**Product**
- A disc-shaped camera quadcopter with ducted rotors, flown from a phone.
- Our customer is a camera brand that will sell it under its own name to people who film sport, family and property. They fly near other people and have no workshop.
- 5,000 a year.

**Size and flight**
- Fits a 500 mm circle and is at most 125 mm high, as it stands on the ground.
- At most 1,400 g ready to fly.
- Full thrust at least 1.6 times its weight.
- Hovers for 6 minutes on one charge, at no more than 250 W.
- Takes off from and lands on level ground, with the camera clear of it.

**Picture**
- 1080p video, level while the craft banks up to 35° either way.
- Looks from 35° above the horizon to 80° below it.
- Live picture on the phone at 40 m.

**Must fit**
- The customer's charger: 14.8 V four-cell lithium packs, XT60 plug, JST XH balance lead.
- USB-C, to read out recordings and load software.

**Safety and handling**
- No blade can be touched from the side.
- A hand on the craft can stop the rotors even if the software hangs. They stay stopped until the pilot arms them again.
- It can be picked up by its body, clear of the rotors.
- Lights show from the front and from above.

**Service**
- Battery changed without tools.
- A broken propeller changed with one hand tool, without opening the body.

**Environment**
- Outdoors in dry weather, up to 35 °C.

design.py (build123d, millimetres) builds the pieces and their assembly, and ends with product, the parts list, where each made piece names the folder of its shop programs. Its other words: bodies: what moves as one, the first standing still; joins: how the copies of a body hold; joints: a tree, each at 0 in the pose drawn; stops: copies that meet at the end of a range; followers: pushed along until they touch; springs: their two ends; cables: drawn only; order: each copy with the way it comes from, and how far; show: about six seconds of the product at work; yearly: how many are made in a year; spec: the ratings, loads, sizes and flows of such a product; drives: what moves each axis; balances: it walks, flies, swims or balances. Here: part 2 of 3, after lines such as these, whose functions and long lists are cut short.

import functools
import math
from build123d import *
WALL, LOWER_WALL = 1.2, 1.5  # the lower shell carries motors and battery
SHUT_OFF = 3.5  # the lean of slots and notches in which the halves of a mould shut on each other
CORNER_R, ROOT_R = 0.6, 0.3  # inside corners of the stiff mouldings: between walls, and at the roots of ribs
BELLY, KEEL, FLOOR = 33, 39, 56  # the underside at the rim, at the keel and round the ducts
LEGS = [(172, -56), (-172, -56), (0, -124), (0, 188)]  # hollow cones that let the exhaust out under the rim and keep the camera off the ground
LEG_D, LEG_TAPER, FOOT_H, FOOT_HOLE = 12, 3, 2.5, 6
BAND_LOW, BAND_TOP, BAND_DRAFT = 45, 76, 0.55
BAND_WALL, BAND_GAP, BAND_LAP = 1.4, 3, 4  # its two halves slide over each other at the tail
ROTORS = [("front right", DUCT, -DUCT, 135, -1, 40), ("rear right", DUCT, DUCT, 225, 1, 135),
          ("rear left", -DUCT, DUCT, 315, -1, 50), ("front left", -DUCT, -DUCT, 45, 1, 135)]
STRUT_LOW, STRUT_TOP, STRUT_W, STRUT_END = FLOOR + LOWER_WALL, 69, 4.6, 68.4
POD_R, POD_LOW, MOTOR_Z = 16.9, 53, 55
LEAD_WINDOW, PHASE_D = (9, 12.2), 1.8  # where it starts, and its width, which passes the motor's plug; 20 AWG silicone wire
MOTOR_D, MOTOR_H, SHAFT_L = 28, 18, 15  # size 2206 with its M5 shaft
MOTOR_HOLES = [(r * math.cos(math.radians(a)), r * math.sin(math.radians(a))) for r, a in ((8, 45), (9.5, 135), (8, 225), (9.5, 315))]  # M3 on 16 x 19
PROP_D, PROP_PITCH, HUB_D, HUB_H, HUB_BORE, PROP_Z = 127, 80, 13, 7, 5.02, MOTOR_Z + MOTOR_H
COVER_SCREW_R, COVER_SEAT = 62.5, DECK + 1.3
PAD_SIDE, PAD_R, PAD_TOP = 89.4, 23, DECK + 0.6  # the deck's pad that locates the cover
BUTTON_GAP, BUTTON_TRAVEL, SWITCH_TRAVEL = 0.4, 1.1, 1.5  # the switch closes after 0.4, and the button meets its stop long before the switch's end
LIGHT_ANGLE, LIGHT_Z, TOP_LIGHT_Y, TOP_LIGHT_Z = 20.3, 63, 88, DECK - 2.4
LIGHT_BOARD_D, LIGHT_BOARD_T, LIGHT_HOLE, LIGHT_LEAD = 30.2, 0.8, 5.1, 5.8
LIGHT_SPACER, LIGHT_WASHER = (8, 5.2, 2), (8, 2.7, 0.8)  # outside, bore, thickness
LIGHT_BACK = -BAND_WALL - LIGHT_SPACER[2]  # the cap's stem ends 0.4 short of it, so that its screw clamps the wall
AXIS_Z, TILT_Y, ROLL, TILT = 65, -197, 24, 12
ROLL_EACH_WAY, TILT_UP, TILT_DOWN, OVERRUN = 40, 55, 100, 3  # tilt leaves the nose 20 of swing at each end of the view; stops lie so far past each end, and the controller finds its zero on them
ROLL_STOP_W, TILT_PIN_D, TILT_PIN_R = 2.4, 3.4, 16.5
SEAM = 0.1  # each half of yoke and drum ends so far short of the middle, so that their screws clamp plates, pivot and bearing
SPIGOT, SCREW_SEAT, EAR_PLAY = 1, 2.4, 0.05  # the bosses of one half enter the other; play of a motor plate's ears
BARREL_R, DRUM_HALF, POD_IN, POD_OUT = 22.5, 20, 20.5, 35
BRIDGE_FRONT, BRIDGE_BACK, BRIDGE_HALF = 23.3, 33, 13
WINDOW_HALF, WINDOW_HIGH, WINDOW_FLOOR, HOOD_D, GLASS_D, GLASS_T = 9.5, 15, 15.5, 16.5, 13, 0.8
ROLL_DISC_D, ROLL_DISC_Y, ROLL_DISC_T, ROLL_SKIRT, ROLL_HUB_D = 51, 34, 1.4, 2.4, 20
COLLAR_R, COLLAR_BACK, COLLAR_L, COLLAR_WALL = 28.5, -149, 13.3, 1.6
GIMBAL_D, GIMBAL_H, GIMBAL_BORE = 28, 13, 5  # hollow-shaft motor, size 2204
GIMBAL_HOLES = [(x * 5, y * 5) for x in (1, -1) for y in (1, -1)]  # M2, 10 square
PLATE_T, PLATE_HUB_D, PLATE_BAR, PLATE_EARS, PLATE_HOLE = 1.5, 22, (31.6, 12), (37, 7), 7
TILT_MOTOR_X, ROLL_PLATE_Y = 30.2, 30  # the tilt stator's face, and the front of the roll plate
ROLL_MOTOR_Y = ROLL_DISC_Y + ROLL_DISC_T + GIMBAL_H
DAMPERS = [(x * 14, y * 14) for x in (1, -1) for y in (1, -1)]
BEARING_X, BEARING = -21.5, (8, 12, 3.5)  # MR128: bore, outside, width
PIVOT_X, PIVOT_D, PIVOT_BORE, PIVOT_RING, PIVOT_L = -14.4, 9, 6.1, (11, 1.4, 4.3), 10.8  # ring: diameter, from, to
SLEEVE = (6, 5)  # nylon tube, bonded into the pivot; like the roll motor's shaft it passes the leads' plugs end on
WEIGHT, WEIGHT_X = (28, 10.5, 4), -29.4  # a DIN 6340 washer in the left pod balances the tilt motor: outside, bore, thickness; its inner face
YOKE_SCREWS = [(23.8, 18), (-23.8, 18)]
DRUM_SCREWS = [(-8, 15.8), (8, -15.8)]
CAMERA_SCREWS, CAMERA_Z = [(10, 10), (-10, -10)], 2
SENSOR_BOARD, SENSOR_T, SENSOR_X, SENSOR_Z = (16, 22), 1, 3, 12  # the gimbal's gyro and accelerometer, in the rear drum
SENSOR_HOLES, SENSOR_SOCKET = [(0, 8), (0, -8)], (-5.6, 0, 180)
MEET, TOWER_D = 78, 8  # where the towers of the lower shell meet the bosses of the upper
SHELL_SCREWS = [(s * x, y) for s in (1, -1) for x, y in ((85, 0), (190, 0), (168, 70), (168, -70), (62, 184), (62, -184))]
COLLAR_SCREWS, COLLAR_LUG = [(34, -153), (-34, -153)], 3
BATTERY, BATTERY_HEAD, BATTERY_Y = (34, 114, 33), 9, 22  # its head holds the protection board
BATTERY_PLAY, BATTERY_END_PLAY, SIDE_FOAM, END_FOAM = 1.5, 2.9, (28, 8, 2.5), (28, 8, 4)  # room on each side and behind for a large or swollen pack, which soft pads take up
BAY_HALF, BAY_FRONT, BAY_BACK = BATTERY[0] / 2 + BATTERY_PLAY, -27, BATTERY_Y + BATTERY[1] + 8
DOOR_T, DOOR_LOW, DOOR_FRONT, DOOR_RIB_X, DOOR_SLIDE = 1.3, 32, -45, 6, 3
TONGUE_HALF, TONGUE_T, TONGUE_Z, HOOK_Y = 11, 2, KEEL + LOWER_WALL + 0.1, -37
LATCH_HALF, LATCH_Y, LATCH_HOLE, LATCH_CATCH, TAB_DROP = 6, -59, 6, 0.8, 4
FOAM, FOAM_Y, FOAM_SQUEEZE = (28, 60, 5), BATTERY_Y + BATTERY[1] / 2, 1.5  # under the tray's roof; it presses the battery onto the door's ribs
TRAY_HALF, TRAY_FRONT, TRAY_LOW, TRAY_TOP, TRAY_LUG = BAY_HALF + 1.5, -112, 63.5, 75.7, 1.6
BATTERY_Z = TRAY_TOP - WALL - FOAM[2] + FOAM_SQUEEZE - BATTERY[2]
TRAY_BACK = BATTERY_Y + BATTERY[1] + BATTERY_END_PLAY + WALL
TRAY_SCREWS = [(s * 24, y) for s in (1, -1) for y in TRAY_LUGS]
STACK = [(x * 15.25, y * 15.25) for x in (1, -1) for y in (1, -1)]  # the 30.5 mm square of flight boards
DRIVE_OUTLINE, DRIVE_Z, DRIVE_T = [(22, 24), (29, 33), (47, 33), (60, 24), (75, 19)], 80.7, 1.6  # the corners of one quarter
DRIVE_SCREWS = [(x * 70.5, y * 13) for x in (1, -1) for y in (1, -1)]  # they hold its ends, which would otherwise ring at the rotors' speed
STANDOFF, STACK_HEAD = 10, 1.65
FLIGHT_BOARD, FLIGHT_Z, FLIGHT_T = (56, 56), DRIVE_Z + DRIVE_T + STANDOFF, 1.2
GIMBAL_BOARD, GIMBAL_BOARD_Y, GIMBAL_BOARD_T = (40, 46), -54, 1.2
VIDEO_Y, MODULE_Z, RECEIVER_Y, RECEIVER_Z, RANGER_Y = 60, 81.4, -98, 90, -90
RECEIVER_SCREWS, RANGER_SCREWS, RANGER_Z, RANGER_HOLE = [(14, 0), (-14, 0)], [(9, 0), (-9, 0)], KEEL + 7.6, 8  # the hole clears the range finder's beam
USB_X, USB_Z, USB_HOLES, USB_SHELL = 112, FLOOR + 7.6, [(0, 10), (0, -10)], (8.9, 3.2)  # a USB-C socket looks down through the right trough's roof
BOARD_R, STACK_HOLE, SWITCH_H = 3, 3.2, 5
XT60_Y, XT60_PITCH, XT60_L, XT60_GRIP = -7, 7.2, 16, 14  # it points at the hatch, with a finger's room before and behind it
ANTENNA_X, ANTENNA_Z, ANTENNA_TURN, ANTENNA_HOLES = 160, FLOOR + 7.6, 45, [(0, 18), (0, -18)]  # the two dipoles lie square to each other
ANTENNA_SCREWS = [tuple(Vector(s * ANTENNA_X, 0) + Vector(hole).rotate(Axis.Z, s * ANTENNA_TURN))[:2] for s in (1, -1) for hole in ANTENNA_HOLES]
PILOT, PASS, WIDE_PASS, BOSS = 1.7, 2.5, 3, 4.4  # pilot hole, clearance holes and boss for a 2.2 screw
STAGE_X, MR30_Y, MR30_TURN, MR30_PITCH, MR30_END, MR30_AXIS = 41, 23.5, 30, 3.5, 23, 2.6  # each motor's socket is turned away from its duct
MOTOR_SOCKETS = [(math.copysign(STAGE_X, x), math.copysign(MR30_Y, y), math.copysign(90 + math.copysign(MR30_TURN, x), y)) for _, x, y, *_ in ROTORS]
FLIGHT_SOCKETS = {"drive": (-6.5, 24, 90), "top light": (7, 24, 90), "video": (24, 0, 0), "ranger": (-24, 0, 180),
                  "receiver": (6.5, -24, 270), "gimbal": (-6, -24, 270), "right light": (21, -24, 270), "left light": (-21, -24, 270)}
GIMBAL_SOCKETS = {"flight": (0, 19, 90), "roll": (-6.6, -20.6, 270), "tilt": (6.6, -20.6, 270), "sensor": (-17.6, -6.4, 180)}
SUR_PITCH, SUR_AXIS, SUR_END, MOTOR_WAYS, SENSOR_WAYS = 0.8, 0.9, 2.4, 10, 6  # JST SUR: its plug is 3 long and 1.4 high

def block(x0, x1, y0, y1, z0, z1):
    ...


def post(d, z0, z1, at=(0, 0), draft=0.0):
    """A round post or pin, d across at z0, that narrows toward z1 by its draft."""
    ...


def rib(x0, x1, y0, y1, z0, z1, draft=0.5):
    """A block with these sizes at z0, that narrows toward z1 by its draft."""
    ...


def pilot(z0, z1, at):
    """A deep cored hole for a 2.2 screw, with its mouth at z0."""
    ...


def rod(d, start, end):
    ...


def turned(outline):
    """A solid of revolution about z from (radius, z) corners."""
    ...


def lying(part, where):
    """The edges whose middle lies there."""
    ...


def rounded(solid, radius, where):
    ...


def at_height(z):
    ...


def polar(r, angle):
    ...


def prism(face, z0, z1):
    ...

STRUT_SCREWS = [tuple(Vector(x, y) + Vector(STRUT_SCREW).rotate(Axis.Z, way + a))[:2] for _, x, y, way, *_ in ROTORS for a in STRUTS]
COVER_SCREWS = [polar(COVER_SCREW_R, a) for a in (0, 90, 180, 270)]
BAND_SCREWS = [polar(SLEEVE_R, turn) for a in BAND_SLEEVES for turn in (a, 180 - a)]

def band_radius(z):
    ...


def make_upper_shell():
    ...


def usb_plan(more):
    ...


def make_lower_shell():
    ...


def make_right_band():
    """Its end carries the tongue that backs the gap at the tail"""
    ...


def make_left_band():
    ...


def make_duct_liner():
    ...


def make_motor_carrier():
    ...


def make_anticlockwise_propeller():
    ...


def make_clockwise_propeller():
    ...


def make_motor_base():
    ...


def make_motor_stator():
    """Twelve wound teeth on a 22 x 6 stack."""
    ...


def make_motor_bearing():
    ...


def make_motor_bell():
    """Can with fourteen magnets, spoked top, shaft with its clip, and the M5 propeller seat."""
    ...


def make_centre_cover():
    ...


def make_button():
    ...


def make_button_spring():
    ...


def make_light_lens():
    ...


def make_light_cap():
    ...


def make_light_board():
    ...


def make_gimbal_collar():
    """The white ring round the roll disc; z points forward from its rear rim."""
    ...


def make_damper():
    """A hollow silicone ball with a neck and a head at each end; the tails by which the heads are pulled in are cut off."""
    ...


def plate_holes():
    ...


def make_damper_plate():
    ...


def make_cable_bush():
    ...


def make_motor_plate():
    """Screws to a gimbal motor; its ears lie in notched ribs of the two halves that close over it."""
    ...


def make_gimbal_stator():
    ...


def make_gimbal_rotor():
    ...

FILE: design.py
def roll_disc_room():
    spigot = turned([(GIMBAL_D / 2 + 0.1, 0), (GIMBAL_D / 2 + 1.2, 0), (GIMBAL_D / 2 + 1.2, -1.8), (GIMBAL_D / 2 + 0.4, -1.8)])
    return post(ROLL_DISC_D - 2.6, -ROLL_SKIRT, 0, draft=2).cut(spigot)


def skirt_gap():
    """The collar's stop stands in this gap of the roll disc's skirt."""
    half = ROLL_EACH_WAY + OVERRUN + math.degrees(math.asin(ROLL_STOP_W / (ROLL_DISC_D - 2.6)))
    corners = [polar(ROLL_DISC_D * r, a * half) for r, a in ((0.44, -1), (0.7, -1), (0.7, 0), (0.7, 1), (0.44, 1), (0.44, 0))]
    return prism(Face(Wire.make_polygon(corners)), -ROLL_SKIRT, 0)


def make_roll_disc():
    """z points forward from the face that lies on the roll motor's rotor."""
    with BuildPart() as disc:
        add(post(ROLL_DISC_D, -ROLL_SKIRT, ROLL_DISC_T, draft=2))
        fillet(disc.edges().sort_by(Axis.Z)[-1], 0.8)
        add(post(ROLL_HUB_D, ROLL_DISC_T, ROLL_DISC_Y + ROLL_DISC_T - ROLL_PLATE_Y - PLATE_T))
        add([roll_disc_room(), skirt_gap(), *(post(d, -1, 6, p) for p, d in plate_holes())], mode=Mode.SUBTRACT)
        add([post(4, ROLL_DISC_T, 6, polar(6.6, a), -1) for a in range(0, 360, 90)], mode=Mode.SUBTRACT)  # cored against sink
    return disc.part


def yoke_body(inset):
    """The upper half of the two pods and the bridge behind the drum, or the room in it."""
    r = BARREL_R - inset
    touch = math.atan2(BRIDGE_HALF, BRIDGE_BACK) + math.acos(BARREL_R / math.hypot(BRIDGE_HALF, BRIDGE_BACK))
    shoulder = Vector(r * math.cos(touch), r * math.sin(touch))
    tail = shoulder + Vector(math.sin(touch), -math.cos(touch)) * 35
    with BuildPart() as body:
        with BuildSketch():
            with Locations((0, BRIDGE_BACK - 35)):
                RectangleRounded(2 * (POD_OUT - inset), 2 * (35 - inset), 13 - inset)
        extrude(amount=BARREL_R + 2, taper=0.8)
        with BuildSketch(Plane.YZ):
            with BuildLine():
                ThreePointArc((-r, 0), (0, r), shoulder)
                Polyline(shoulder, tail, (tail.X, 0), (-r, 0))
            make_face()
        extrude(amount=POD_OUT + 1, both=True, mode=Mode.INTERSECT)
        top = body.faces().filter_by(lambda f: f.normal_at().Z > 0.5)
        fillet([e for f in top for e in f.edges() if abs(e.center().X) > 20 or e.center().Y > 30], 3.2 - inset)
        with BuildSketch():
            with Locations((0, BRIDGE_FRONT - 30)):
                RectangleRounded(2 * (POD_IN + inset), 2 * (30 + inset), CORNER_R + inset)
        extrude(amount=BARREL_R + 2, taper=-0.6, mode=Mode.SUBTRACT)
    return body.part


def ear_ribs(near, far, plate, along_x):
    """Two ribs with a notch for each ear of a motor plate, whose near face lies at plate. A web behind each ear's end centres a tilt plate; the disc's hub centres the roll plate."""
    order = (lambda u0, u1, v0, v1: (u0, u1, v0, v1)) if along_x else (lambda u0, u1, v0, v1: (v0, v1, u0, u1))
    a, end = PLATE_BAR[0] / 2 + 0.8, PLATE_EARS[0] / 2 + EAR_PLAY
    seat = order(plate - EAR_PLAY, plate + PLATE_T + EAR_PLAY, -end, end)
    notch = rib(*seat, PLATE_EARS[1] / 2, -1, -0.5).fuse(rib(*seat, 0.9, -1, -25))
    ribs = [rib(*order(near, far, s * a, s * (a + 1.1)), 0, BARREL_R, -0.5) for s in (1, -1)]
    ribs += [rib(*order(plate + 0.2, plate + PLATE_T - 0.2, s * (a + 0.5), s * (BARREL_R - 0.7)), 0, BARREL_R, -0.5) for s in (1, -1) if along_x]
    return [part.cut(notch) for part in ribs]


def weight_ribs():
    """Two forked ribs that close on the counterweight's rim; their inner prongs stop short of the seam, where the leads pass."""
    outside, _, thick = WEIGHT
    seat = rod(outside, (WEIGHT_X + 3, 0, 0), (-POD_OUT, 0, 0)) & rib(WEIGHT_X - thick - EAR_PLAY, WEIGHT_X + EAR_PLAY, -20, 20, outside / 2, 0, -0.5)
    return [rib(-POD_OUT, WEIGHT_X + 1.2, y - 0.5, y + 0.5, 6, BARREL_R, -0.5).cut(seat) for y in (8, -8)]


def yoke_ways():
    """Half holes in the walls: for the tilt motor, the pivot, its bearing and the roll disc's hub."""
    return [rod(GIMBAL_D + 1.2, (POD_IN - 1, 0, 0), (POD_IN + 1.7, 0, 0)), rod(BEARING[1] - 1.2, (1 - POD_IN, 0, 0), (BEARING_X - 1, 0, 0)),
            rod(BEARING[1], (BEARING_X, 0, 0), (BEARING_X - 4, 0, 0)), rod(ROLL_HUB_D + 0.2, (0, BRIDGE_BACK - 1.8, 0), (0, BRIDGE_BACK + 1, 0))]


def pin_way(side):
    """The room in which the drum's stop pin swings: over the top in the upper half, a notch at the front in the lower."""
    reach = TILT_PIN_R + TILT_PIN_D / 2 + 0.5
    past = lambda angle: TILT_PIN_R * math.sin(math.radians(angle)) + TILT_PIN_D / 2
    if side > 0:
        touch = polar(TILT_PIN_R, TILT_UP + OVERRUN)[0]
        stop = rib(0, 40, -40, past(TILT_UP + OVERRUN) + (touch + 1) * math.tan(math.radians(SHUT_OFF)), -1, BARREL_R, SHUT_OFF)
    else:
        stop = block(0, 40, -40, 0, -1, past(TILT_DOWN + OVERRUN - 90))
    return rod(2 * reach, (POD_IN - 1, 0, 0), (POD_IN + 1.7, 0, 0)) & stop


def past_half():
    return block(-50, 50, -50, 50, -10, SEAM)


def yoke_half(boss_d, holes):
    ribs = ear_ribs(TILT_MOTOR_X - 1.4, POD_OUT, TILT_MOTOR_X, True) + ear_ribs(ROLL_PLATE_Y - 1.3, BRIDGE_BACK, ROLL_PLATE_Y, False) + weight_ribs()
    ribs.append(rib(-POD_IN, BEARING_X - 2.4, -8, 8, 0, BARREL_R, -0.5))
    room = rounded(yoke_body(WALL), CORNER_R, lambda p: p.Z > BRIDGE_HALF and abs(p.X) < POD_IN + 2 * WALL and p.Y < BRIDGE_FRONT + 2 * WALL)
    with BuildPart() as half:
        add(yoke_body(0).cut(room.cut(*ribs, *[post(boss_d, 0, BARREL_R, p, -0.5) for p in YOKE_SCREWS])))
        add([*yoke_ways(), *holes, past_half()], mode=Mode.SUBTRACT)
    return half.part


def spigots(spots):
    """The bosses' ends, which reach past the seam and locate the other half."""
    r, bore = BOSS / 2 - 0.1, PILOT / 2 + 0.05
    return [Pos(*p) * turned([(bore, SEAM), (r, SEAM), (r, 0.4 - SPIGOT), (r - 0.4, -SPIGOT), (bore, -SPIGOT)]) for p in spots]


def cups(spots):
    return [post(BOSS - 0.1, -1, SPIGOT + 0.2, p) for p in spots]


def make_upper_yoke():
    with BuildPart() as half:
        add(yoke_half(BOSS, [pin_way(1), *[pilot(0, 15, p) for p in YOKE_SCREWS]]))
        add(spigots(YOKE_SCREWS))
    return half.part


def counterbores(spots):
    """Holes for the screws that close two halves, from outside, and the cups for the other half's spigots."""
    return [s for p in spots for s in (post(PASS, 0, 3, p), post(4.5, SCREW_SEAT, BARREL_R + 1, p, -0.5))] + cups(spots)


def make_lower_yoke():
    return mirror(yoke_half(6.4, [pin_way(-1), *counterbores(YOKE_SCREWS)]), Plane.XY, mode=Mode.PRIVATE)


def drum_body(inset):
    """Half the drum, or the room in it; z points away from the seam between the halves."""
    return rod(2 * (BARREL_R - inset), (-30, 0, 0), (30, 0, 0)) & rib(inset - DRUM_HALF, DRUM_HALF - inset, -30, 30, 0, 30, 0.6)


def drum_room(*keep):
    """The room in half the drum, less what is kept, with its roof's corners rounded."""
    return rounded(drum_body(WALL).cut(*keep) if keep else drum_body(WALL), CORNER_R, lambda p: p.Z > WINDOW_FLOOR and abs(p.X) > WINDOW_HALF and abs(p.Y) < WINDOW_HALF)


def drum_ways():
    return [rod(GIMBAL_D + 1.2, (DRUM_HALF - 1.7, 0, 0), (DRUM_HALF + 1, 0, 0)), rod(PIVOT_D, (-DRUM_HALF - 1, 0, 0), (PIVOT_X + 1, 0, 0))]


def drum_ribs():
    plate = TILT_MOTOR_X - GIMBAL_H - PLATE_T
    return [*ear_ribs(plate - 1.4, DRUM_HALF, plate, True), rib(PIVOT_X - 1.2, PIVOT_X - 0.1, -8, 8, 0, BARREL_R, -0.5)]


def stop_pin(side):
    """Half of it stands on each half of the drum, at the top of the right end."""
    return rod(TILT_PIN_D, (DRUM_HALF - 0.5, side * TILT_PIN_R, 0), (POD_IN + 1.5, side * TILT_PIN_R, 0))


def camera_window(inset):
    return rib(-WINDOW_HALF - inset, WINDOW_HALF + inset, -WINDOW_HIGH - inset, WINDOW_HIGH + inset, WINDOW_FLOOR - inset, BARREL_R + 1, -4)


GLASS_SEAT = BARREL_R - 1.2


def hood_bore():
    seat = GLASS_SEAT
    return turned([(0, 5), (7.2, 5), (7.05, seat - 1.3), (5.2, seat - 1.3), (5.2, seat), (GLASS_D / 2 + 0.1, seat), (GLASS_D / 2 + 0.2, BARREL_R + 1), (0, BARREL_R + 1)])


def front_drum_body():
    return drum_body(0).cut(camera_window(0)).fuse(post(HOOD_D + 0.3, WINDOW_FLOOR - 0.5, BARREL_R, draft=1))


def at_drum_roof(p):
    """Where the pivot's rib meets the drum's wall."""
    return at_height(BARREL_R - WALL)(p) and PIVOT_X - 2 < p.X < PIVOT_X + 1


def make_front_drum():
    bosses = [post(BOSS, z, BARREL_R, p, -0.5).cut(pilot(z, 12.5, p)) for spots, z in ((DRUM_SCREWS, 0), (CAMERA_SCREWS, CAMERA_Z)) for p in spots]
    with BuildPart() as half:
        add(front_drum_body().cut(drum_room(camera_window(WALL)).cut(*drum_ribs(), *bosses)))
        add(stop_pin(1))
        add([*drum_ways(), hood_bore(), past_half()], mode=Mode.SUBTRACT)
        add(spigots(DRUM_SCREWS))
        fillet(lying(half, at_drum_roof), ROOT_R)
        fillet(half.faces().filter_by(Plane.XY).filter_by_position(Axis.Z, WINDOW_FLOOR - 0.1, WINDOW_FLOOR + 0.1).edges(), ROOT_R)
    return half.part


REAR_DRUM_SCREWS = [(x, -y) for x, y in DRUM_SCREWS]


def make_rear_drum():
    bosses = [post(6.7, 0, BARREL_R, p, -0.5) for p in REAR_DRUM_SCREWS]
    bosses += [post(BOSS, SENSOR_Z, BARREL_R, (SENSOR_X, y), -0.5).cut(pilot(SENSOR_Z, SENSOR_Z + 7, (SENSOR_X, y))) for _, y in SENSOR_HOLES]
    with BuildPart() as half:
        add(drum_body(0).cut(drum_room().cut(*drum_ribs(), *bosses)))
        add(stop_pin(-1))
        add([*drum_ways(), *counterbores(REAR_DRUM_SCREWS), past_half()], mode=Mode.SUBTRACT)
        fillet(lying(half, at_drum_roof), ROOT_R)
    return half.part


PIVOT_SHOULDER, PIVOT_JOURNAL = PIVOT_X - BEARING_X, BEARING[0] - 0.03  # an MR128 bearing is bonded to the journal


def make_pivot():
    """z points from inside the drum toward the bearing."""
    ring, a, b = PIVOT_RING
    r, j, bore = PIVOT_D / 2, PIVOT_JOURNAL / 2, PIVOT_BORE / 2
    with BuildPart() as pivot:
        with BuildSketch(Plane.XZ):
            Polygon((bore, 0), (r, 0), (r, a), (ring / 2, a), (ring / 2, b), (r, b), (r, PIVOT_SHOULDER), (j, PIVOT_SHOULDER),
                    (j, PIVOT_L - 0.3), (j - 0.3, PIVOT_L), (bore, PIVOT_L), align=None)
        revolve(axis=Axis.Z)
    return pivot.part


def make_bearing_ring(inner, outer):
    return turned([(inner / 2, 0), (outer / 2, 0), (outer / 2, BEARING[2]), (inner / 2, BEARING[2])])


def make_camera():
    """Sensor board with its micro-coaxial socket, and an M12 x 0.5 lens in its holder."""
    with BuildPart() as camera:
        add([block(-12.4, 12.4, -12.4, 12.4, -1, 0), block(-7.2, 7.2, -7.2, 7.2, 0, 4), post(13.8, 4, 11), post(12, 11, 14), post(13.6, 14, 17.6), block(-8, -5, -5, 5, -2.8, -1)])
        add([post(PASS, -1, 0, p) for p in CAMERA_SCREWS] + [block(-8, -6, -4, 4, -2.4, -1.4)], mode=Mode.SUBTRACT)
    return camera.part


def make_camera_plug():
    """Made to be threaded through hinges: end on it is 3.4 x 1."""
    return block(-9.4, -6, -4.02, 4.02, -2.4, -1.4)


def make_sensor_board():
    return bare_board(SENSOR_BOARD, SENSOR_T, SENSOR_HOLES, PASS)


def make_sur_socket(ways):
    """JST SUR, with its mouth toward +x."""
    half = SUR_PITCH * (ways - 1) / 2
    return block(-1.4, 1.3, -half - 1.5, half + 1.5, 0, 1.8).cut(block(SUR_END - 3, 1.3, -half - 0.8, half + 0.8, SUR_AXIS - 0.6, SUR_AXIS + 0.6))


def make_sur_plug(ways):
    half = SUR_PITCH * (ways - 1) / 2
    return block(1.3, SUR_END, -half - 1.1, half + 1.1, SUR_AXIS - 0.7, SUR_AXIS + 0.7).fuse(block(SUR_END - 3, 1.3, -half - 0.82, half + 0.82, SUR_AXIS - 0.6, SUR_AXIS + 0.6))


def tray_body(inset):
    with BuildPart() as body:
        with BuildSketch(Plane.XY.offset(TRAY_LOW)):
            with Locations((0, (TRAY_FRONT + TRAY_BACK) / 2)):
                RectangleRounded(2 * (TRAY_HALF - inset), TRAY_BACK - TRAY_FRONT - 2 * inset, 3.6 - inset)
        extrude(amount=TRAY_TOP - TRAY_LOW - inset, taper=1)
        fillet(body.edges().group_by(Axis.Z)[-1], CORNER_R + WALL - inset)
    return body.part


def tray_windows():
    spans = [(-9.5, 9.5, XT60_Y - 7, XT60_Y + 7), (-9.5, 9.5, GIMBAL_BOARD_Y - 24, GIMBAL_BOARD_Y + 22)]
    with BuildSketch() as windows:
        for x0, x1, y0, y1 in spans:
            with Locations((0, (y0 + y1) / 2)):
                RectangleRounded(x1 - x0, y1 - y0, 3)
    return windows.sketch.faces()


MODULE_SCREWS = [(x, y + at) for at in (GIMBAL_BOARD_Y, VIDEO_Y) for x, y in STACK]


def make_tray():
    posts, floor = [(p, MODULE_Z) for p in MODULE_SCREWS] + [((x, RECEIVER_Y), RECEIVER_Z) for x, _ in RECEIVER_SCREWS], TRAY_TOP - 0.35
    stops = [rib(s * 13, s * TRAY_HALF, BATTERY_Y - 1.2, BATTERY_Y - 0.2, TRAY_LOW, TRAY_TOP, -0.5) for s in (1, -1)]
    with BuildPart() as tray:
        add(tray_body(0))
        with BuildSketch(Plane.XY.offset(TRAY_LOW)):
            with Locations(*[(x - math.copysign(3, x), y) for x, y in TRAY_SCREWS]):
                RectangleRounded(13, 7, 2.2)
        extrude(amount=TRAY_LUG)
        add([post(BOSS, top, TRAY_TOP - 0.5, p, -0.7) for p, top in posts] + [post(6.9, DRIVE_Z, TRAY_TOP - 0.5, p, -0.7) for p in STACK])
        add(tray_body(WALL).cut(*stops), mode=Mode.SUBTRACT)
        add([pilot(top, floor, p) for p, top in posts] + [post(4, DRIVE_Z, floor, p) for p in STACK] + [post(PASS, 0, TRAY_TOP, p) for p in TRAY_SCREWS], mode=Mode.SUBTRACT)
        add([prism(w, TRAY_TOP - 2, TRAY_TOP + 1) for w in tray_windows()], mode=Mode.SUBTRACT)
    return tray.part


DOOR_BACK = BAY_BACK - 0.2


def door_tub(inset, back):
    """The door's tub, or the room in it."""
    with BuildPart() as tub:
        with BuildSketch(Plane.XY.offset(KEEL)):
            with Locations((0, (DOOR_FRONT + inset + DOOR_BACK - back) / 2)):
                RectangleRounded(2 * (BAY_HALF + WALL - inset), DOOR_BACK - back - DOOR_FRONT - inset, 3.5 - inset)
        extrude(amount=DOOR_LOW + inset - KEEL, taper=1)
        fillet(tub.edges().group_by(Axis.Z)[0], CORNER_R + DOOR_T - inset)
    return tub.part


def hook_relief(y, more=0.0):
    """The way up to a tongue's underside, and so much past it; at the front it leaves a slot in the tub's floor."""
    e = more * math.tan(math.radians(SHUT_OFF))
    return rib(e - TONGUE_HALF - 0.3, TONGUE_HALF + 0.3 - e, y + e, y + DOOR_SLIDE - e, TONGUE_Z + more, DOOR_LOW - 1, -SHUT_OFF)


def latch_side(thick):
    """The spring tab from the side: it lies against the keel, and its end bends away for a fingertip."""
    top = [(DOOR_FRONT + 0.6, KEEL), (LATCH_Y - 4, KEEL), (LATCH_Y - 9, KEEL - TAB_DROP), (LATCH_Y - 14, KEEL - TAB_DROP)]
    corners = top + [(y + 0.4 * (0 < k < 3), z - thick) for k, (y, z) in enumerate(top)][::-1]
    return Face(Wire.make_polygon([(0, y, z) for y, z in corners]))


def make_battery_door():
    """A tub under the keel. It slides back so that a tongue at each end lies on the shell, and the peg of its spring tab then drops into the keel."""
    top, low, reach, key = TONGUE_Z + TONGUE_T, DOOR_LOW + DOOR_T - 0.2, DOOR_SLIDE - 0.2, BAY_HALF - 0.2
    with BuildPart() as door:
        add(door_tub(0, 0).cut(door_tub(DOOR_T, TONGUE_T)))
        for y, root in ((HOOK_Y, 0.4), (DOOR_BACK, 0.1)):  # each tongue on its wall, with a lead-in under its tip
            side = [(y - TONGUE_T - root, low), (y - 0.4, low), (y, KEEL), (y, TONGUE_Z), (y + reach - 0.8, TONGUE_Z), (y + reach, TONGUE_Z + 0.5), (y + reach, top), (y - TONGUE_T + 0.05, top)]
            add(Solid.extrude(Face(Wire.make_polygon([(-20, u, z) for u, z in side])), (40, 0, 0)) & rib(-TONGUE_HALF, TONGUE_HALF, y - 9, y + 9, DOOR_LOW, top + 1, 0.6))
        add(hook_relief(HOOK_Y), mode=Mode.SUBTRACT)
        for s in (1, -1):  # ribs under the battery, and keys that locate the door in the bay
            add(rib(s * DOOR_RIB_X - WALL / 2, s * DOOR_RIB_X + WALL / 2, BATTERY_Y - 2, DOOR_BACK - 1, low, BATTERY_Z, 0.6))
            for y in (BAY_FRONT + DOOR_SLIDE + 4, BATTERY_Y - 8, DOOR_BACK - 3.6):
                add([rib(s * (key - 2.4), s * key, y - 0.6, y + 0.6, low, KEEL + LOWER_WALL, 0.6), rib(s * (key - 1), s * (key + 0.8), y - 0.5, y + 0.5, low, KEEL - 0.2, 0.6)])
        add([Solid.extrude(Pos(-LATCH_HALF, 0) * latch_side(DOOR_T), (2 * LATCH_HALF, 0, 0)), post(LATCH_HOLE - 0.3, KEEL, KEEL + LATCH_CATCH, (0, LATCH_Y))])
        fillet(lying(door, lambda p: at_height(DOOR_LOW + DOOR_T)(p) and abs(abs(p.X) - DOOR_RIB_X) < WALL and p.Y > BATTERY_Y), ROOT_R)
        fillet(lying(door, lambda p: at_height(DOOR_LOW + DOOR_T)(p) and abs(p.X) < 1 and abs(p.Y - HOOK_Y + TONGUE_T) < 1), ROOT_R)
        fillet(lying(door, lambda p: at_height(TONGUE_Z)(p) and any(abs(p.Y - y) < 0.1 for y in (HOOK_Y, DOOR_BACK))), ROOT_R)
        fillet(lying(door, lambda p: at_height(KEEL - DOOR_T)(p) and abs(p.Y - DOOR_FRONT) < 0.1), CORNER_R)
    return door.part


def bare_board(size, thickness, holes, d):
    with BuildPart() as board:
        with BuildSketch():
            RectangleRounded(*size, BOARD_R)
            with Locations(*holes):
                Circle(d / 2, mode=Mode.SUBTRACT)
        extrude(amount=thickness)
    return board.part


def make_drive_board():
    half = [(-x, y) for x, y in DRIVE_OUTLINE[::-1]] + DRIVE_OUTLINE
    with BuildPart() as board:
        with BuildSketch() as plan:
            Polygon(*[(x, -y) for x, y in half], *half[::-1], align=None)
            fillet(plan.vertices(), BOARD_R)
        extrude(amount=DRIVE_T)
        for spots, d in ((STACK, STACK_HOLE), (DRIVE_SCREWS, WIDE_PASS), ([(s * XT60_PITCH / 2, XT60_Y) for s in (1, -1)], 4.5)):
            with Locations(*spots):
                Hole(d / 2)
        with Locations(*[Location((x, y), facing) * Pos(0, k * MR30_PITCH) for x, y, facing in MOTOR_SOCKETS for k in (-1, 0, 1)]):
            Hole(1.9 / 2)  # for the MR30PW's pins
    return board.part


def make_flight_board():
    return bare_board(FLIGHT_BOARD, FLIGHT_T, STACK, STACK_HOLE)


def make_gimbal_board():
    return bare_board(GIMBAL_BOARD, GIMBAL_BOARD_T, STACK, PASS)


def make_video_module():
    """Its shield, the sockets for flight board, camera and USB, and two for antennas."""
    return bare_board((38, 38), 1.2, STACK, PASS).fuse(block(-11.5, 11.5, -11, 11, 1.2, 5), block(2, 11, -19, -14.5, 1.2, 4.2), block(-11, -1, -19, -16, 1.2, 3),
                                                     block(14.5, 19, 1, 7, 1.2, 4.2), *[post(2.6, 1.2, 2.6, (x, 15.5)) for x in (6, -6)])


def make_data_socket():
    """A USB-C receptacle standing under its board, and the lead's socket on top."""
    mouth = FLOOR - USB_Z
    return bare_board((12, 27), 1, USB_HOLES, PASS).fuse(prism(usb_plan(0), mouth, 0).cut(prism(usb_plan(-0.3), mouth, mouth + 6.2)),
                                                        block(-0.35, 0.35, -3.3, 3.3, mouth + 1.7, -1), block(-6, -1.5, -3, 3, 1, 4))


def make_receiver():
    return bare_board((34, 24), 1, RECEIVER_SCREWS, PASS).fuse(block(-9, 9, -9, 9, 1, 5), block(-8, 8, -9, 5, -2.2, 0), block(-4, 4, 7.5, 12, -3, 0))


def make_ranger():
    return bare_board((24, 14), 1, RANGER_SCREWS, PASS).fuse(block(-2.5, 2.5, -1.3, 1.3, -1.6, 0), block(-3, 3, 2.5, 7, 1, 4))


def make_antenna():
    return bare_board((10, 44), 1, ANTENNA_HOLES, PASS)


def make_foot():
    """Its barb spreads behind the end wall of a leg."""
    r = FOOT_HOLE / 2
    return turned([(0, -FOOT_H), (4.7, -FOOT_H), (5.5, 0), (r, 0), (r, LOWER_WALL), (r + 0.6, LOWER_WALL), (r - 1, LOWER_WALL + 3), (0, LOWER_WALL + 3)])


def make_battery():
    """Four cells, and at the front the protection board with its fuse and the charger's balance socket."""
    width, length, high = BATTERY
    with BuildPart() as pack:
        Box(*BATTERY, align=(Align.CENTER, Align.MIN, Align.MIN))
        fillet(pack.edges().filter_by(Axis.Z), 3)
        add([block(-width / 2, width / 2, 0, BATTERY_HEAD, 0, 1), block(-7, 7, 0, 6, high / 3 - 2.2, high / 3 + 2.2)], mode=Mode.SUBTRACT)
    return pack.part


def make_battery_pad():
    with BuildPart() as pad:
        Box(*FOAM, align=(Align.CENTER, Align.CENTER, Align.MAX))
    return pad.part


def make_wall_pad(size):
    with BuildPart() as pad:
        Box(*size, align=(Align.CENTER, Align.MIN, Align.MIN))
    return pad.part


def keyed_plan(w, h, corner):
    """The section of an XT60 or MR30 plug: two of its corners are cut."""
    return Face(Wire.make_polygon([(-w, -h), (w - corner, -h), (w, corner - h), (w, h - corner), (w - corner, h), (-w, h)]))


def make_battery_socket():
    """XT60-M, hanging under the drive board; its pins stand at the origin."""
    return prism(keyed_plan(7.8, 4.1, 2.4), -XT60_L, 0).cut(prism(keyed_plan(6.9, 3.3, 2), -XT60_L, 7.5 - XT60_L))


def make_battery_plug():
    """With the sheath that covers its solder cups."""
    return prism(keyed_plan(7.8, 4.1, 2.4), -XT60_L - XT60_GRIP, -XT60_L).fuse(prism(keyed_plan(6.92, 3.32, 2), -XT60_L, 7.3 - XT60_L))


def mr30_nose(more):
    return Pos(9, 0, MR30_AXIS) * Rot(0, 90, 0) * Rot(0, 0, 90) * prism(keyed_plan(4.9 + more, 1.8 + more, 1), 0, 5.2)


def make_motor_socket():
    """MR30PW-FB, with its mouth toward +x; its middle pin stands at the origin."""
    legs = [block(-0.75, 4, y - 0.75, y + 0.75, 0, MR30_AXIS + 0.75) for y in (-MR30_PITCH, 0, MR30_PITCH)]
    return block(4, 9, -5.8, 5.8, 0, 2 * MR30_AXIS).fuse(block(4, 6, -7.7, 7.7, 0, 2.5), mr30_nose(0.02), *legs)


def make_motor_plug():
    with BuildPart() as plug:
        add(block(9, MR30_END, -5.8, 5.8, 0.1, 2 * MR30_AXIS - 0.1))
        fillet(plug.edges().filter_by(Axis.X), 1.2)
        add(mr30_nose(0), mode=Mode.SUBTRACT)
    return plug.part


def make_switch_body():
    return block(-3, 3, -3, 3, 0, 3.6).cut(post(3.6, 2 - SWITCH_TRAVEL, 4))


def make_standoff():
    """Silicone between a male and a female M3 end."""
    return turned([(0, -5), (1.5, -5), (1.5, 0), (3.2, 0), (3.2, STANDOFF), (1.5, STANDOFF), (1.5, STANDOFF - 4.6), (0, STANDOFF - 4.6)])


# ---- Standard parts
def make_tapping_screw(d, length):
    r, h = 0.95 * d, 0.83 * d
    with BuildPart() as screw:
        add(turned([(0, -length), (0.1 * d, -length), (d / 2, 0.8 * d - length), (d / 2, 0), (r, 0), (r, 0.55 * h), (0.66 * r, h), (0, h)]))
        add([block(-a, a, -b, b, 0.4 * h, h) for a, b in ((0.5 * d, 0.12 * d), (0.12 * d, 0.5 * d))], mode=Mode.SUBTRACT)
    return screw.part

def make_machine_screw(d, length, head, high):
    with BuildPart() as screw:
        add(turned([(0, -length), (0.38 * d, -length), (d / 2, 0.12 * d - length), (d / 2, 0), (head / 2, 0), (head / 2, 0.3 * high), (0.28 * head, high), (0, high)]))
        with BuildSketch(Plane.XY.offset(0.4 * high)):
            if d > 2:
                RegularPolygon(1, 6, major_radius=False)
            else:
                Rectangle(2, 0.5)
                Rectangle(0.5, 2)
        extrude(amount=high, mode=Mode.SUBTRACT)
    return screw.part


def make_lock_nut():
    with BuildPart() as nut:
        with BuildSketch():
            RegularPolygon(4, 6, major_radius=False)
        extrude(amount=4.7)
        add(turned([(0, 4.7), (3.75, 4.7), (3.75, 5.6), (3.2, 6.2), (0, 6.2)]))
        add(post(5, 0, 7), mode=Mode.SUBTRACT)
    return nut.part


def tube(outer, inner, z0, z1):
    return post(outer, z0, z1).cut(post(inner, z0, z1))


# ---- Places
UNDER = Rot(180, 0, 0)  # a screw that goes in from below
DUCT_AT = [Location((x, y, 0), way) for _, x, y, way, *_ in ROTORS]
MOTOR_AT = [at * Pos(0, 0, MOTOR_Z) for at in DUCT_AT]
PROP_AT = [Location((x, y, PROP_Z), lie) for _, x, y, _, _, lie in ROTORS]
LIGHT_AT = [Rot(0, 0, s * LIGHT_ANGLE) * Location((0, -band_radius(LIGHT_Z), LIGHT_Z), (90 - BAND_DRAFT, 0, 0)) for s in (1, -1)] + [Location((0, TOP_LIGHT_Y, TOP_LIGHT_Z), 180)]
GIMBAL = Pos(0, TILT_Y, AXIS_Z)
YOKE = GIMBAL * Rot(0, -ROLL, 0)
DRUM = YOKE * Rot(-TILT, 0, 0)
FORWARD, BACKWARD, LEFTWARD = Rot(90, 0, 0), Rot(-90, 0, 0), Rot(0, -90, 0)  # where a piece's z points
ROLL_STATOR = GIMBAL * Pos(0, ROLL_MOTOR_Y, 0) * FORWARD
ROLL_ROTOR = YOKE * Pos(0, ROLL_MOTOR_Y, 0) * FORWARD
TILT_STATOR = YOKE * Pos(TILT_MOTOR_X, 0, 0) * LEFTWARD * Rot(0, 0, 90)
TILT_ROTOR = DRUM * Pos(TILT_MOTOR_X, 0, 0) * LEFTWARD
ROLL_PLATE = ROLL_MOTOR_Y - ROLL_PLATE_Y  # the front of the roll plate, from the stator's face
CAMERA_AT, SENSOR_AT = DRUM * FORWARD * Pos(0, 0, CAMERA_Z), DRUM * BACKWARD * Pos(SENSOR_X, 0, SENSOR_Z) * UNDER
FLIGHT_TOP, GIMBAL_TOP, VIDEO_TOP = FLIGHT_Z + FLIGHT_T, MODULE_Z + GIMBAL_BOARD_T, MODULE_Z + 1.2
PAD_AT = [Location((x, y, TRAY_LOW), turn) * Rot(91, 0, 0) for x, y, turn in ((TRAY_HALF - WALL, FOAM_Y, -90), (WALL - TRAY_HALF, FOAM_Y, 90), (0, TRAY_BACK - WALL, 0))]
MR30_AT = [Location((x, y, DRIVE_Z + DRIVE_T), facing) for x, y, facing in MOTOR_SOCKETS]
SUR_AT = {name: Location((x, y + GIMBAL_BOARD_Y, GIMBAL_TOP), facing) for name, (x, y, facing) in GIMBAL_SOCKETS.items() if name != "flight"}
SUR_AT["drum"] = SENSOR_AT * Location((*SENSOR_SOCKET[:2], SENSOR_T), SENSOR_SOCKET[2])

if __name__ == "__main__":
    liner, carrier, lens, cap, light_board = make_duct_liner(), make_motor_carrier(), make_light_lens(), make_light_cap(), make_light_board()
    base, stator, bearing, bell, nut = make_motor_base(), make_motor_stator(), make_motor_bearing(), make_motor_bell(), make_lock_nut()
    propellers = {1: make_anticlockwise_propeller(), -1: make_clockwise_propeller()}
    gimbal_stator, gimbal_rotor, motor_plate, damper, standoff = make_gimbal_stator(), make_gimbal_rotor(), make_motor_plate(), make_damper(), make_standoff()
    shell_screw, screw = make_tapping_screw(2.5, 10), make_tapping_screw(2.2, 6.5)
    motor_screw, stack_screw, m2_short, m2_long = (make_machine_screw(*size) for size in ((3, 6, 5.7, STACK_HEAD), (3, 5, 5.7, STACK_HEAD), (2, 4, 4, 1.6), (2, 8, 4, 1.6)))
    spacer, washer = (tube(outside, bore, 0, thick) for outside, bore, thick in (LIGHT_SPACER, LIGHT_WASHER))
    insert, foot, antenna, side_pad = tube(4, 3, -4, 0), make_foot(), make_antenna(), make_wall_pad(SIDE_FOAM)
    motor_socket, motor_plug, bush = make_motor_socket(), make_motor_plug(), make_cable_bush()
    gimbal_socket, gimbal_plug, sensor_socket, sensor_plug = (make(ways) for ways in (MOTOR_WAYS, SENSOR_WAYS) for make in (make_sur_socket, make_sur_plug))
    assembly = Compound(children=[
        Pos() * make_lower_shell(),  # Lower shell-1
        Pos() * make_upper_shell(),  # Upper shell-1
        Pos() * make_right_band(),  # Right band-1
        Pos() * make_left_band(),  # Left band-1
        *[Pos(*p, MEET - 1.4) * UNDER * shell_screw for p in SHELL_SCREWS],  # Shell screw
        *[Pos(*p, MEET) * shell_screw for p in COLLAR_SCREWS],  # Collar screw
        *[Pos(*p, BAND_LOW + BAND_WALL) * screw for p in BAND_SCREWS],  # Band screw
        *[Pos(*p, FOOT_H) * foot for p in LEGS],  # Foot
        *[at * liner for at in DUCT_AT],  # Duct liner
        *[at * carrier for at in DUCT_AT],  # Motor carrier
        *[Pos(*p, STRUT_TOP) * screw for p in STRUT_SCREWS],  # Carrier screw
        *[at * base for at in MOTOR_AT],  # Motor base
        *[at * stator for at in MOTOR_AT],  # Motor stator
        *[at * Pos(0, 0, z) * bearing for at in MOTOR_AT for z in (2, 11)],  # Motor bearing
        *[at * bell for at in MOTOR_AT],  # Motor bell
        *[at * Pos(*p, POD_LOW) * UNDER * motor_screw for at in DUCT_AT for p in MOTOR_HOLES],  # Motor screw
        *[at * propellers[-1] for at in PROP_AT[0::2]],  # Clockwise propeller
        *[at * propellers[1] for at in PROP_AT[1::2]],  # Anticlockwise propeller
        *[at * Pos(0, 0, HUB_H) * nut for at in PROP_AT],  # Propeller nut
        Pos() * make_centre_cover(),  # Centre cover-1
        *[Pos(*p, COVER_SEAT) * screw for p in COVER_SCREWS],  # Cover screw
        Pos() * make_button(),  # Button-1
        Pos(0, 0, PAD_TOP) * make_button_spring(),  # Button spring-1
        *[at * lens for at in LIGHT_AT],  # Light lens
        *[at * cap for at in LIGHT_AT],  # Light cap
        *[at * light_board for at in LIGHT_AT],  # Light board
        *[at * Pos(0, 0, LIGHT_BACK) * spacer for at in LIGHT_AT],  # Light spacer
        *[at * Pos(0, 0, LIGHT_BACK - LIGHT_WASHER[2]) * washer for at in LIGHT_AT],  # Light washer
        *[at * Pos(0, 0, LIGHT_BACK - LIGHT_WASHER[2]) * UNDER * screw for at in LIGHT_AT],  # Light screw
        Pos(0, COLLAR_BACK, AXIS_Z) * FORWARD * make_gimbal_collar(),  # Gimbal collar-1
        *[ROLL_STATOR * Pos(*p) * damper for p in DAMPERS],  # Damper
        ROLL_STATOR * Pos(0, 0, -PLATE_T) * make_damper_plate(),  # Damper plate-1
        ROLL_STATOR * Pos(0, 0, -PLATE_T) * bush,  # Cable bush-1
        ROLL_ROTOR * Pos(0, 0, ROLL_PLATE) * UNDER * bush,  # Cable bush-2
        ROLL_STATOR * gimbal_stator,  # Gimbal stator-1
        ROLL_ROTOR * gimbal_rotor,  # Gimbal rotor-1
        TILT_STATOR * gimbal_stator,  # Gimbal stator-2
        TILT_ROTOR * gimbal_rotor,  # Gimbal rotor-2
        ROLL_ROTOR * Pos(0, 0, GIMBAL_H) * make_roll_disc(),  # Roll disc-1
        ROLL_ROTOR * Pos(0, 0, ROLL_PLATE - PLATE_T) * motor_plate,  # Motor plate-1
        TILT_STATOR * Pos(0, 0, -PLATE_T) * motor_plate,  # Motor plate-2
        TILT_ROTOR * Pos(0, 0, GIMBAL_H) * motor_plate,  # Motor plate-3
        *[at * Pos(*p, -PLATE_T) * UNDER * m2_short for at in (ROLL_STATOR, TILT_STATOR) for p in GIMBAL_HOLES],  # Plate screw
        *[TILT_ROTOR * Pos(*p, GIMBAL_H + PLATE_T) * m2_short for p in GIMBAL_HOLES],  # Plate screw
        *[ROLL_ROTOR * Pos(*p, ROLL_PLATE) * m2_long for p in GIMBAL_HOLES],  # Disc screw
        YOKE * make_upper_yoke(),  # Upper yoke-1
        YOKE * make_lower_yoke(),  # Lower yoke-1
        *[YOKE * Pos(*p, -SCREW_SEAT) * UNDER * screw for p in YOKE_SCREWS],  # Yoke screw
        YOKE * Pos(WEIGHT_X, 0, 0) * LEFTWARD * tube(*WEIGHT[:2], 0, WEIGHT[2]),  # Counterweight-1
        YOKE * Pos(BEARING_X, 0, 0) * LEFTWARD * make_bearing_ring(9.3, BEARING[1]),  # Bearing outer ring-1
        DRUM * Pos(BEARING_X, 0, 0) * LEFTWARD * make_bearing_ring(BEARING[0], 9.2),  # Bearing inner ring-1
        DRUM * Pos(PIVOT_X, 0, 0) * LEFTWARD * make_pivot(),  # Pivot-1
        DRUM * Pos(PIVOT_X, 0, 0) * LEFTWARD * tube(*SLEEVE, 0, PIVOT_L),  # Cable sleeve-1
        DRUM * FORWARD * make_front_drum(),  # Front drum-1
        DRUM * BACKWARD * make_rear_drum(),  # Rear drum-1
        *[DRUM * FORWARD * Pos(*p, -SCREW_SEAT) * UNDER * screw for p in DRUM_SCREWS],  # Drum screw
        CAMERA_AT * make_camera(),  # Camera-1
        CAMERA_AT * make_camera_plug(),  # Camera plug-1
        SENSOR_AT * make_sensor_board(),  # Sensor board-1
        *[SENSOR_AT * Pos(*p, SENSOR_T) * screw for p in SENSOR_HOLES],  # Sensor screw
        *[SUR_AT[name] * sensor_socket for name in ("drum", "sensor")],  # Sensor socket
        *[SUR_AT[name] * sensor_plug for name in ("drum", "sensor")],  # Sensor plug
        *[SUR_AT[name] * gimbal_socket for name in ("roll", "tilt")],  # Gimbal socket
        *[SUR_AT[name] * gimbal_plug for name in ("roll", "tilt")],  # Gimbal plug
        *[DRUM * FORWARD * Pos(*p, CAMERA_Z - 1) * UNDER * screw for p in CAMERA_SCREWS],  # Camera screw
        DRUM * FORWARD * Pos(0, 0, GLASS_SEAT) * post(GLASS_D, 0, GLASS_T),  # Camera window-1
        Pos() * make_tray(),  # Tray-1
        *[Pos(*p, TRAY_LOW + TRAY_LUG) * screw for p in TRAY_SCREWS],  # Tray screw
        *[Pos(*p, DRIVE_Z) * insert for p in STACK],  # Insert
        Pos(0, 0, DRIVE_Z) * make_drive_board(),  # Drive board-1
        *[Pos(*p, DRIVE_Z + DRIVE_T) * screw for p in DRIVE_SCREWS],  # Drive screw
        *[at * motor_socket for at in MR30_AT],  # Motor socket
        *[at * motor_plug for at in MR30_AT],  # Motor plug
        Pos(0, XT60_Y, DRIVE_Z) * make_battery_socket(),  # Battery socket-1
        *[Pos(*p, DRIVE_Z + DRIVE_T) * standoff for p in STACK],  # Standoff
        Pos(0, 0, FLIGHT_Z) * make_flight_board(),  # Flight board-1
        *[Pos(*p, FLIGHT_Z + FLIGHT_T) * stack_screw for p in STACK],  # Stack screw
        Pos(0, 0, FLIGHT_Z + FLIGHT_T) * make_switch_body(),  # Switch body-1
        Pos(0, 0, FLIGHT_Z + FLIGHT_T) * post(3.5, 2, SWITCH_H),  # Switch plunger-1
        Pos(0, GIMBAL_BOARD_Y, MODULE_Z) * make_gimbal_board(),  # Gimbal board-1
        Pos(0, VIDEO_Y, MODULE_Z) * make_video_module(),  # Video module-1
        Pos(0, RECEIVER_Y, RECEIVER_Z) * make_receiver(),  # Satellite receiver-1
        Pos(0, RANGER_Y, RANGER_Z) * make_ranger(),  # Range finder-1
        *[Pos(*p, MODULE_Z + GIMBAL_BOARD_T) * screw for p in MODULE_SCREWS],  # Board screw
        *[Pos(x, y, z + 1) * screw for spots, y, z in ((RECEIVER_SCREWS, RECEIVER_Y, RECEIVER_Z), (RANGER_SCREWS, RANGER_Y, RANGER_Z)) for x, _ in spots],  # Board screw
        *[Pos(*p, ANTENNA_Z + 1) * screw for p in ANTENNA_SCREWS],  # Board screw
        *[Pos(USB_X, y, USB_Z + 1) * screw for _, y in USB_HOLES],  # Board screw
        *[Location((s * ANTENNA_X, 0, ANTENNA_Z), s * ANTENNA_TURN) * antenna for s in (1, -1)],  # Antenna
        Pos(USB_X, 0, USB_Z) * make_data_socket(),  # Data socket-1
        Pos(0, BATTERY_Y, BATTERY_Z) * make_battery(),  # Battery-1
        Pos(0, XT60_Y, DRIVE_Z) * make_battery_plug(),  # Battery plug-1
        Pos(0, FOAM_Y, TRAY_TOP - WALL) * make_battery_pad(),  # Battery pad-1
        *[at * side_pad for at in PAD_AT[:2]],  # Side pad
        PAD_AT[2] * make_wall_pad(END_FOAM),  # End pad-1
        Pos() * make_battery_door(),  # Battery door-1
    ])


def copies(piece, last, first=1):
    return [f"{piece}-{k}" for k in range(first, last + 1)]


def made(name, material, finish):
    return {name: {"folder": name.lower().replace(" ", "_"), "material": material, "finish": finish}}


def tapped(d, pitch, spots, z0, z1, male=False):
    return [{"male": male, "d": d, "pitch": pitch, "from": [*p, z0], "to": [*p, z1]} for p in spots]


def point(at, *xyz):
    return (at * Pos(*xyz)).position


def way(at, *xyz):
    return list(point(at, *xyz) - at.position)


def put(names, at=Pos(), toward=(0, 0, 1), travel=90):
    return {"put": [names] if isinstance(names, str) else names, "from": way(at, *toward), "travel": travel}


def lead(d, colour, *stations):
    """A cable through stations (place) or (place, direction) or (place, direction, body)."""
    spots = [Vector(s[0]) for s in stations]
    between = lambda k: (spots[k + 1] - spots[k]).normalized() + (spots[k] - spots[k - 1]).normalized()
    return {"d": d, "finish": f"{colour} rubber", "through": [[s[2] if len(s) > 2 else "frame", list(spots[k]), list((Vector(s[1]) if len(s) > 1 else between(k)).normalized())] for k, s in enumerate(stations)]}


def twisted(colours, *stations):
    """Two to four 0.8 cores that lie against each other along the same stations."""
    cores = [lead(CORE_D, colour, *stations) for colour in colours]
    for k, core in enumerate(cores):
        out, up = polar(CORE_D / 2 / math.sin(math.pi / len(cores)), 360 * k / len(cores))
        across = Vector(core["through"][0][2]).cross(Vector(0, 0, 1))
        for station in core["through"]:
            along = Vector(station[2])
            across = (across - along * across.dot(along) + along.cross(Vector(0, 0, 0.2))).normalized()
            station[1] = list(Vector(station[1]) + across * out + across.cross(along) * up)
    return cores


def mouth(socket, z, y0=0, inward=False):
    """The station at a board's socket."""
    x, y, facing = socket
    return Vector(x, y + y0, z + 1.5) + polar(2.6, facing), polar(-1 if inward else 1, facing)


def sur_end(name, inward=False, body="frame"):
    """The station at the back of a JST SUR plug."""
    return point(SUR_AT[name], SUR_END, 0, SUR_AXIS), way(SUR_AT[name], -1 if inward else 1, 0, 0), body


def phase_lead(at, plug, k, colour):
    """Flat under the pod's wall, one above the other in the strut, then round its boss and up in a loop to the plug."""
    sx, sy = math.copysign(1, at.position.X), math.copysign(1, at.position.Y)
    along, pitch, mirrored = way(at, 1, 0, 0), PHASE_D + 0.1, lambda x, y, z: (sx * x, sy * y, z)
    beside, flat, z = (k - 1) * pitch, MOTOR_Z + 1.3, STRUT_LOW + 4.5 + pitch * (0, 2, 1)[k]
    rise, pin, loop = (32, 21, 27)[k], (-1, 1, 0)[k] * MR30_PITCH * sx * sy, 3.3 * PHASE_D
    return lead(PHASE_D, colour, (point(at, MOTOR_D / 2, beside, flat), along), (point(at, rise, 0, flat), along), (point(at, rise + 15, 0, z), along), (point(at, STRUT_END + 2, 0, z), along),
                (mirrored(33, 38.5, z + 2), mirrored(-1, 0.4, 0.4)), (point(plug, MR30_END + loop, pin, MR30_AXIS - loop), (0, 0, 1)),
                (point(plug, MR30_END, pin, MR30_AXIS), way(plug, -1, 0, 0)))


def battery_lead(side, colour):
    """14 AWG, in a loop along the bay's side that leaves the middle free for a finger and gives the plug its stroke."""
    x, low, r = side * XT60_PITCH / 2, DRIVE_Z - XT60_L - XT60_GRIP, 11
    return lead(3.4, colour, ((x, XT60_Y, low), DOWN), ((side * 10, XT60_Y + 9, low - r), (side * 0.5, 1, 0)), ((side * 13.5, XT60_Y + 19, low), (0, 0, 1)),
                ((side * 9, BATTERY_Y, low + r + 1), (-side * 0.3, 1, 0)))


def front_light_lead(side, at):
    return twisted(PAIR, mouth(FLIGHT_SOCKETS["right light" if side > 0 else "left light"], FLIGHT_TOP), ((side * 21, -50, 93),), ((side * 21.5, -92, 87),),
                   ((side * 27, -124, 82),), ((side * 49, -154, 74),), ((side * 70, -180, 71),), (point(at, 0, LIGHT_LEAD, -8), way(at, 0, 0, 1)), (point(at, 0, LIGHT_LEAD, 0), way(at, 0, 0, 1)))


def on_yoke(xyz, toward):
    return point(YOKE, *xyz), way(YOKE, *toward), "yoke"


def through_roll(angle):
    """Stations in the roll motor's hollow shaft, where three leads lie round its axis, and on inside the yoke's bridge, to the right or the left."""
    x, z = polar(1.3, angle)
    side = math.copysign(1, x)
    return [(point(YOKE, x, ROLL_MOTOR_Y + 7, z), (0, -1, 0)), on_yoke((x, ROLL_PLATE_Y + 1.5, z), (0, -1, 0)), on_yoke((side * 7.5, 26.2, z), (side, 0, 0)),
            on_yoke((side * 21.5, 26.2, z), (side, 0, 0)), on_yoke((side * 28.1, 19, z), (0, -1, 0))]


def through_pivot(angle):
    """Stations past the counterweight and through the pivot, for the lead that passes the roll motor at that angle."""
    z = polar(1.3, angle)[1]
    return [*through_roll(angle), on_yoke((-28.1, 6, z), (0, -1, 0)), on_yoke((BEARING_X - 1, 0, z), (1, 0, 0)), (point(DRUM, PIVOT_X - 1, 0, z), way(DRUM, 1, 0, 0), "camera")]


CORE_D, PAIR, PHASES = 0.8, ("red", "black"), ("black", "red", "yellow")
PAIR_AND_DATA, PHASES_AND_DATA = (*PAIR, "grey"), (*PHASES, "grey")
DOWN, WHITE, BLACK, SATIN = (0, 0, -1), "white plastic", "black plastic", "#34343c plastic"
ROTOR_MOTOR = "brushless outrunner motor 2206, 2300 rpm/V, 14.8 V 20 A, with two 683 ball bearings"
GIMBAL_MOTOR = "brushless gimbal motor 2204 with two linear Hall angle sensors, hollow shaft, 14.8 V 1 A"
SWITCH = "long-travel soft tactile switch 6 x 6 x 5, 12 V 50 mA, with its return spring"
ROTOR_NAMES = [f"{name} rotor" for name, *_ in ROTORS]
PROPELLERS = ["Clockwise propeller-1", "Anticlockwise propeller-1", "Clockwise propeller-2", "Anticlockwise propeller-2"]
WALL_PADS = ["Side pad-1", "Side pad-2", "End pad-1"]
spin = lambda turns: {name: hand * 360 * turns for name, (*_, hand, _) in zip(ROTOR_NAMES, ROTORS)}
light_steps = lambda k: [put(f"Light lens-{k}"), put(f"Light board-{k}", LIGHT_AT[k - 1], DOWN, 10), put(f"Light cap-{k}", LIGHT_AT[k - 1], travel=10)]
light_fixing = lambda k: [put(f"@light {k}", LIGHT_AT[k - 1], travel=15), *[put(f"Light {part}-{k}", LIGHT_AT[k - 1], DOWN, 10) for part in ("spacer", "washer", "screw")]]

product = {
    "name": "Ducted camera quadcopter",
    "yearly": 5000,
    "pieces": {
        **made("Lower shell", "PP", WHITE), **made("Upper shell", "PP", WHITE), **made("Right band", "PP", BLACK), **made("Left band", "PP", BLACK),
        **made("Duct liner", "PP", BLACK), **made("Motor carrier", "PA6-GF30", BLACK),
        **made("Clockwise propeller", "PA6-GF30", SATIN), **made("Anticlockwise propeller", "PA6-GF30", SATIN),
        **made("Centre cover", "PC", SATIN), **made("Button", "PC", "#f5b82e plastic"), **made("Button spring", "stainless steel 304", "steel"),
        **made("Light lens", "PC", "#16a82c plastic"), **made("Light cap", "PC-ABS", BLACK),
        **made("Gimbal collar", "PC-ABS", WHITE), **made("Roll disc", "PC-ABS", BLACK),
        **made("Upper yoke", "PC-ABS", SATIN), **made("Lower yoke", "PC-ABS", SATIN), **made("Front drum", "PC-ABS", SATIN), **made("Rear drum", "PC-ABS", SATIN),
        **made("Damper plate", "aluminium 5052-H32", "aluminium"), **made("Motor plate", "aluminium 5052-H32", "aluminium"), **made("Pivot", "aluminium 6061-T6", "aluminium"),
        **made("Tray", "PA6-GF30", BLACK), **made("Battery door", "PC-ABS", WHITE),
        **made("Drive board", "FR4", "green plastic"), **made("Flight board", "FR4", "green plastic"), **made("Gimbal board", "FR4", "green plastic"), **made("Light board", "FR4", "green plastic"),
        **made("Sensor board", "FR4", "green plastic"),
        "Motor base": {"bought": ROTOR_MOTOR, "material": "aluminium", "finish": "black paint", "grams": 5.5, "threads": tapped(3, 0.5, MOTOR_HOLES, 0, 4.6)},
        "Motor stator": {"bought": ROTOR_MOTOR, "material": "copper", "finish": "copper", "grams": 12},
        "Motor bearing": {"bought": ROTOR_MOTOR, "material": "steel", "finish": "steel", "grams": 0.5},
        "Motor bell": {"bought": ROTOR_MOTOR, "material": "aluminium", "finish": "dark grey paint", "grams": 11.5, "threads": tapped(5, 0.8, [(0, 0)], MOTOR_H + 5, MOTOR_H + SHAFT_L, True)},
        "Gimbal stator": {"bought": GIMBAL_MOTOR, "material": "aluminium", "finish": "black paint", "grams": 13, "threads": tapped(2, 0.4, GIMBAL_HOLES, 0, 3.3)},
        "Gimbal rotor": {"bought": GIMBAL_MOTOR, "material": "aluminium", "finish": "dark grey paint", "grams": 10, "threads": tapped(2, 0.4, GIMBAL_HOLES, GIMBAL_H, GIMBAL_H - 3.3)},
        "Bearing outer ring": {"bought": "ball bearing MR128ZZ 8x12x3.5", "material": "steel", "finish": "steel", "grams": 0.7},
        "Bearing inner ring": {"bought": "ball bearing MR128ZZ 8x12x3.5", "material": "steel", "finish": "steel", "grams": 0.4},
        "Counterweight": {"bought": "heavy washer DIN 6340 10.5 x 28 x 4", "material": "steel", "finish": "zinc steel", "grams": 16.6},
        "Damper": {"bought": "silicone gimbal damper ball 9 x 7.5, 60 Shore A, with pull tails", "material": "silicone", "finish": "grey rubber", "grams": 0.4},
        "Cable bush": {"bought": "nylon cable bush for a 7 mm hole", "material": "PA6", "finish": BLACK, "grams": 0.05},
        "Cable sleeve": {"bought": "nylon tube 6 x 5, cut to length", "material": "PA6", "finish": WHITE, "grams": 0.1},
        "Camera": {"bought": "camera module 1080p with M12 lens, 3.3 V 0.6 W", "material": "ABS", "finish": BLACK, "grams": 9},
        "Camera window": {"bought": "coated glass window 13 x 0.8", "material": "glass", "finish": "clear", "grams": 0.3},
        "Video module": {"bought": "H.264 video encoder, recorder with 32 GB flash memory, and 2.4 GHz radio module, 5 V 2.5 W", "material": "FR4", "finish": "steel", "grams": 11},
        "Satellite receiver": {"bought": "GNSS receiver with patch antenna and compass, 5 V 0.2 W", "material": "FR4", "finish": "beige plastic", "grams": 9},
        "Range finder": {"bought": "time-of-flight range finder module, 5 V 0.1 W", "material": "FR4", "finish": "blue plastic", "grams": 1},
        "Antenna": {"bought": "printed dipole antenna 2.4 GHz", "material": "FR4", "finish": BLACK, "grams": 0.9},
        "Data socket": {"bought": "upright USB-C socket on its breakout board", "material": "FR4", "finish": "steel", "grams": 1.6},
        "Battery": {"bought": "lithium polymer battery 4S 14.8 V 2200 mAh 35C; in its head a 60 A fuse, a protection circuit that watches each cell and the thermistor, and a JST XH balance socket",
                    "material": "PVC", "finish": "blue plastic", "grams": 245},
        "Battery plug": {"bought": "XT60H female plug 60 A with sheath", "material": "PA6", "finish": "yellow plastic", "grams": 4},
        "Battery socket": {"bought": "XT60-M upright board connector 60 A", "material": "PA6", "finish": "yellow plastic", "grams": 4},
        "Battery pad": {"bought": "self-adhesive soft polyurethane foam pad 28 x 60 x 5", "material": "foam", "finish": "grey rubber", "grams": 0.4},
        "Side pad": {"bought": "self-adhesive soft polyurethane foam pad 28 x 8 x 2.5", "material": "foam", "finish": "grey rubber", "grams": 0.03},
        "End pad": {"bought": "self-adhesive soft polyurethane foam pad 28 x 8 x 4", "material": "foam", "finish": "grey rubber", "grams": 0.04},
        "Motor socket": {"bought": "MR30PW-FB three-pole board connector 30 A", "material": "PA6", "finish": "yellow plastic", "grams": 1.5},
        "Motor plug": {"bought": "MR30-M three-pole plug 30 A", "material": "PA6", "finish": "yellow plastic", "grams": 1.3},
        "Camera plug": {"bought": "micro-coaxial plug, 0.25 mm pitch", "material": "PA6", "finish": "steel", "grams": 0.05},
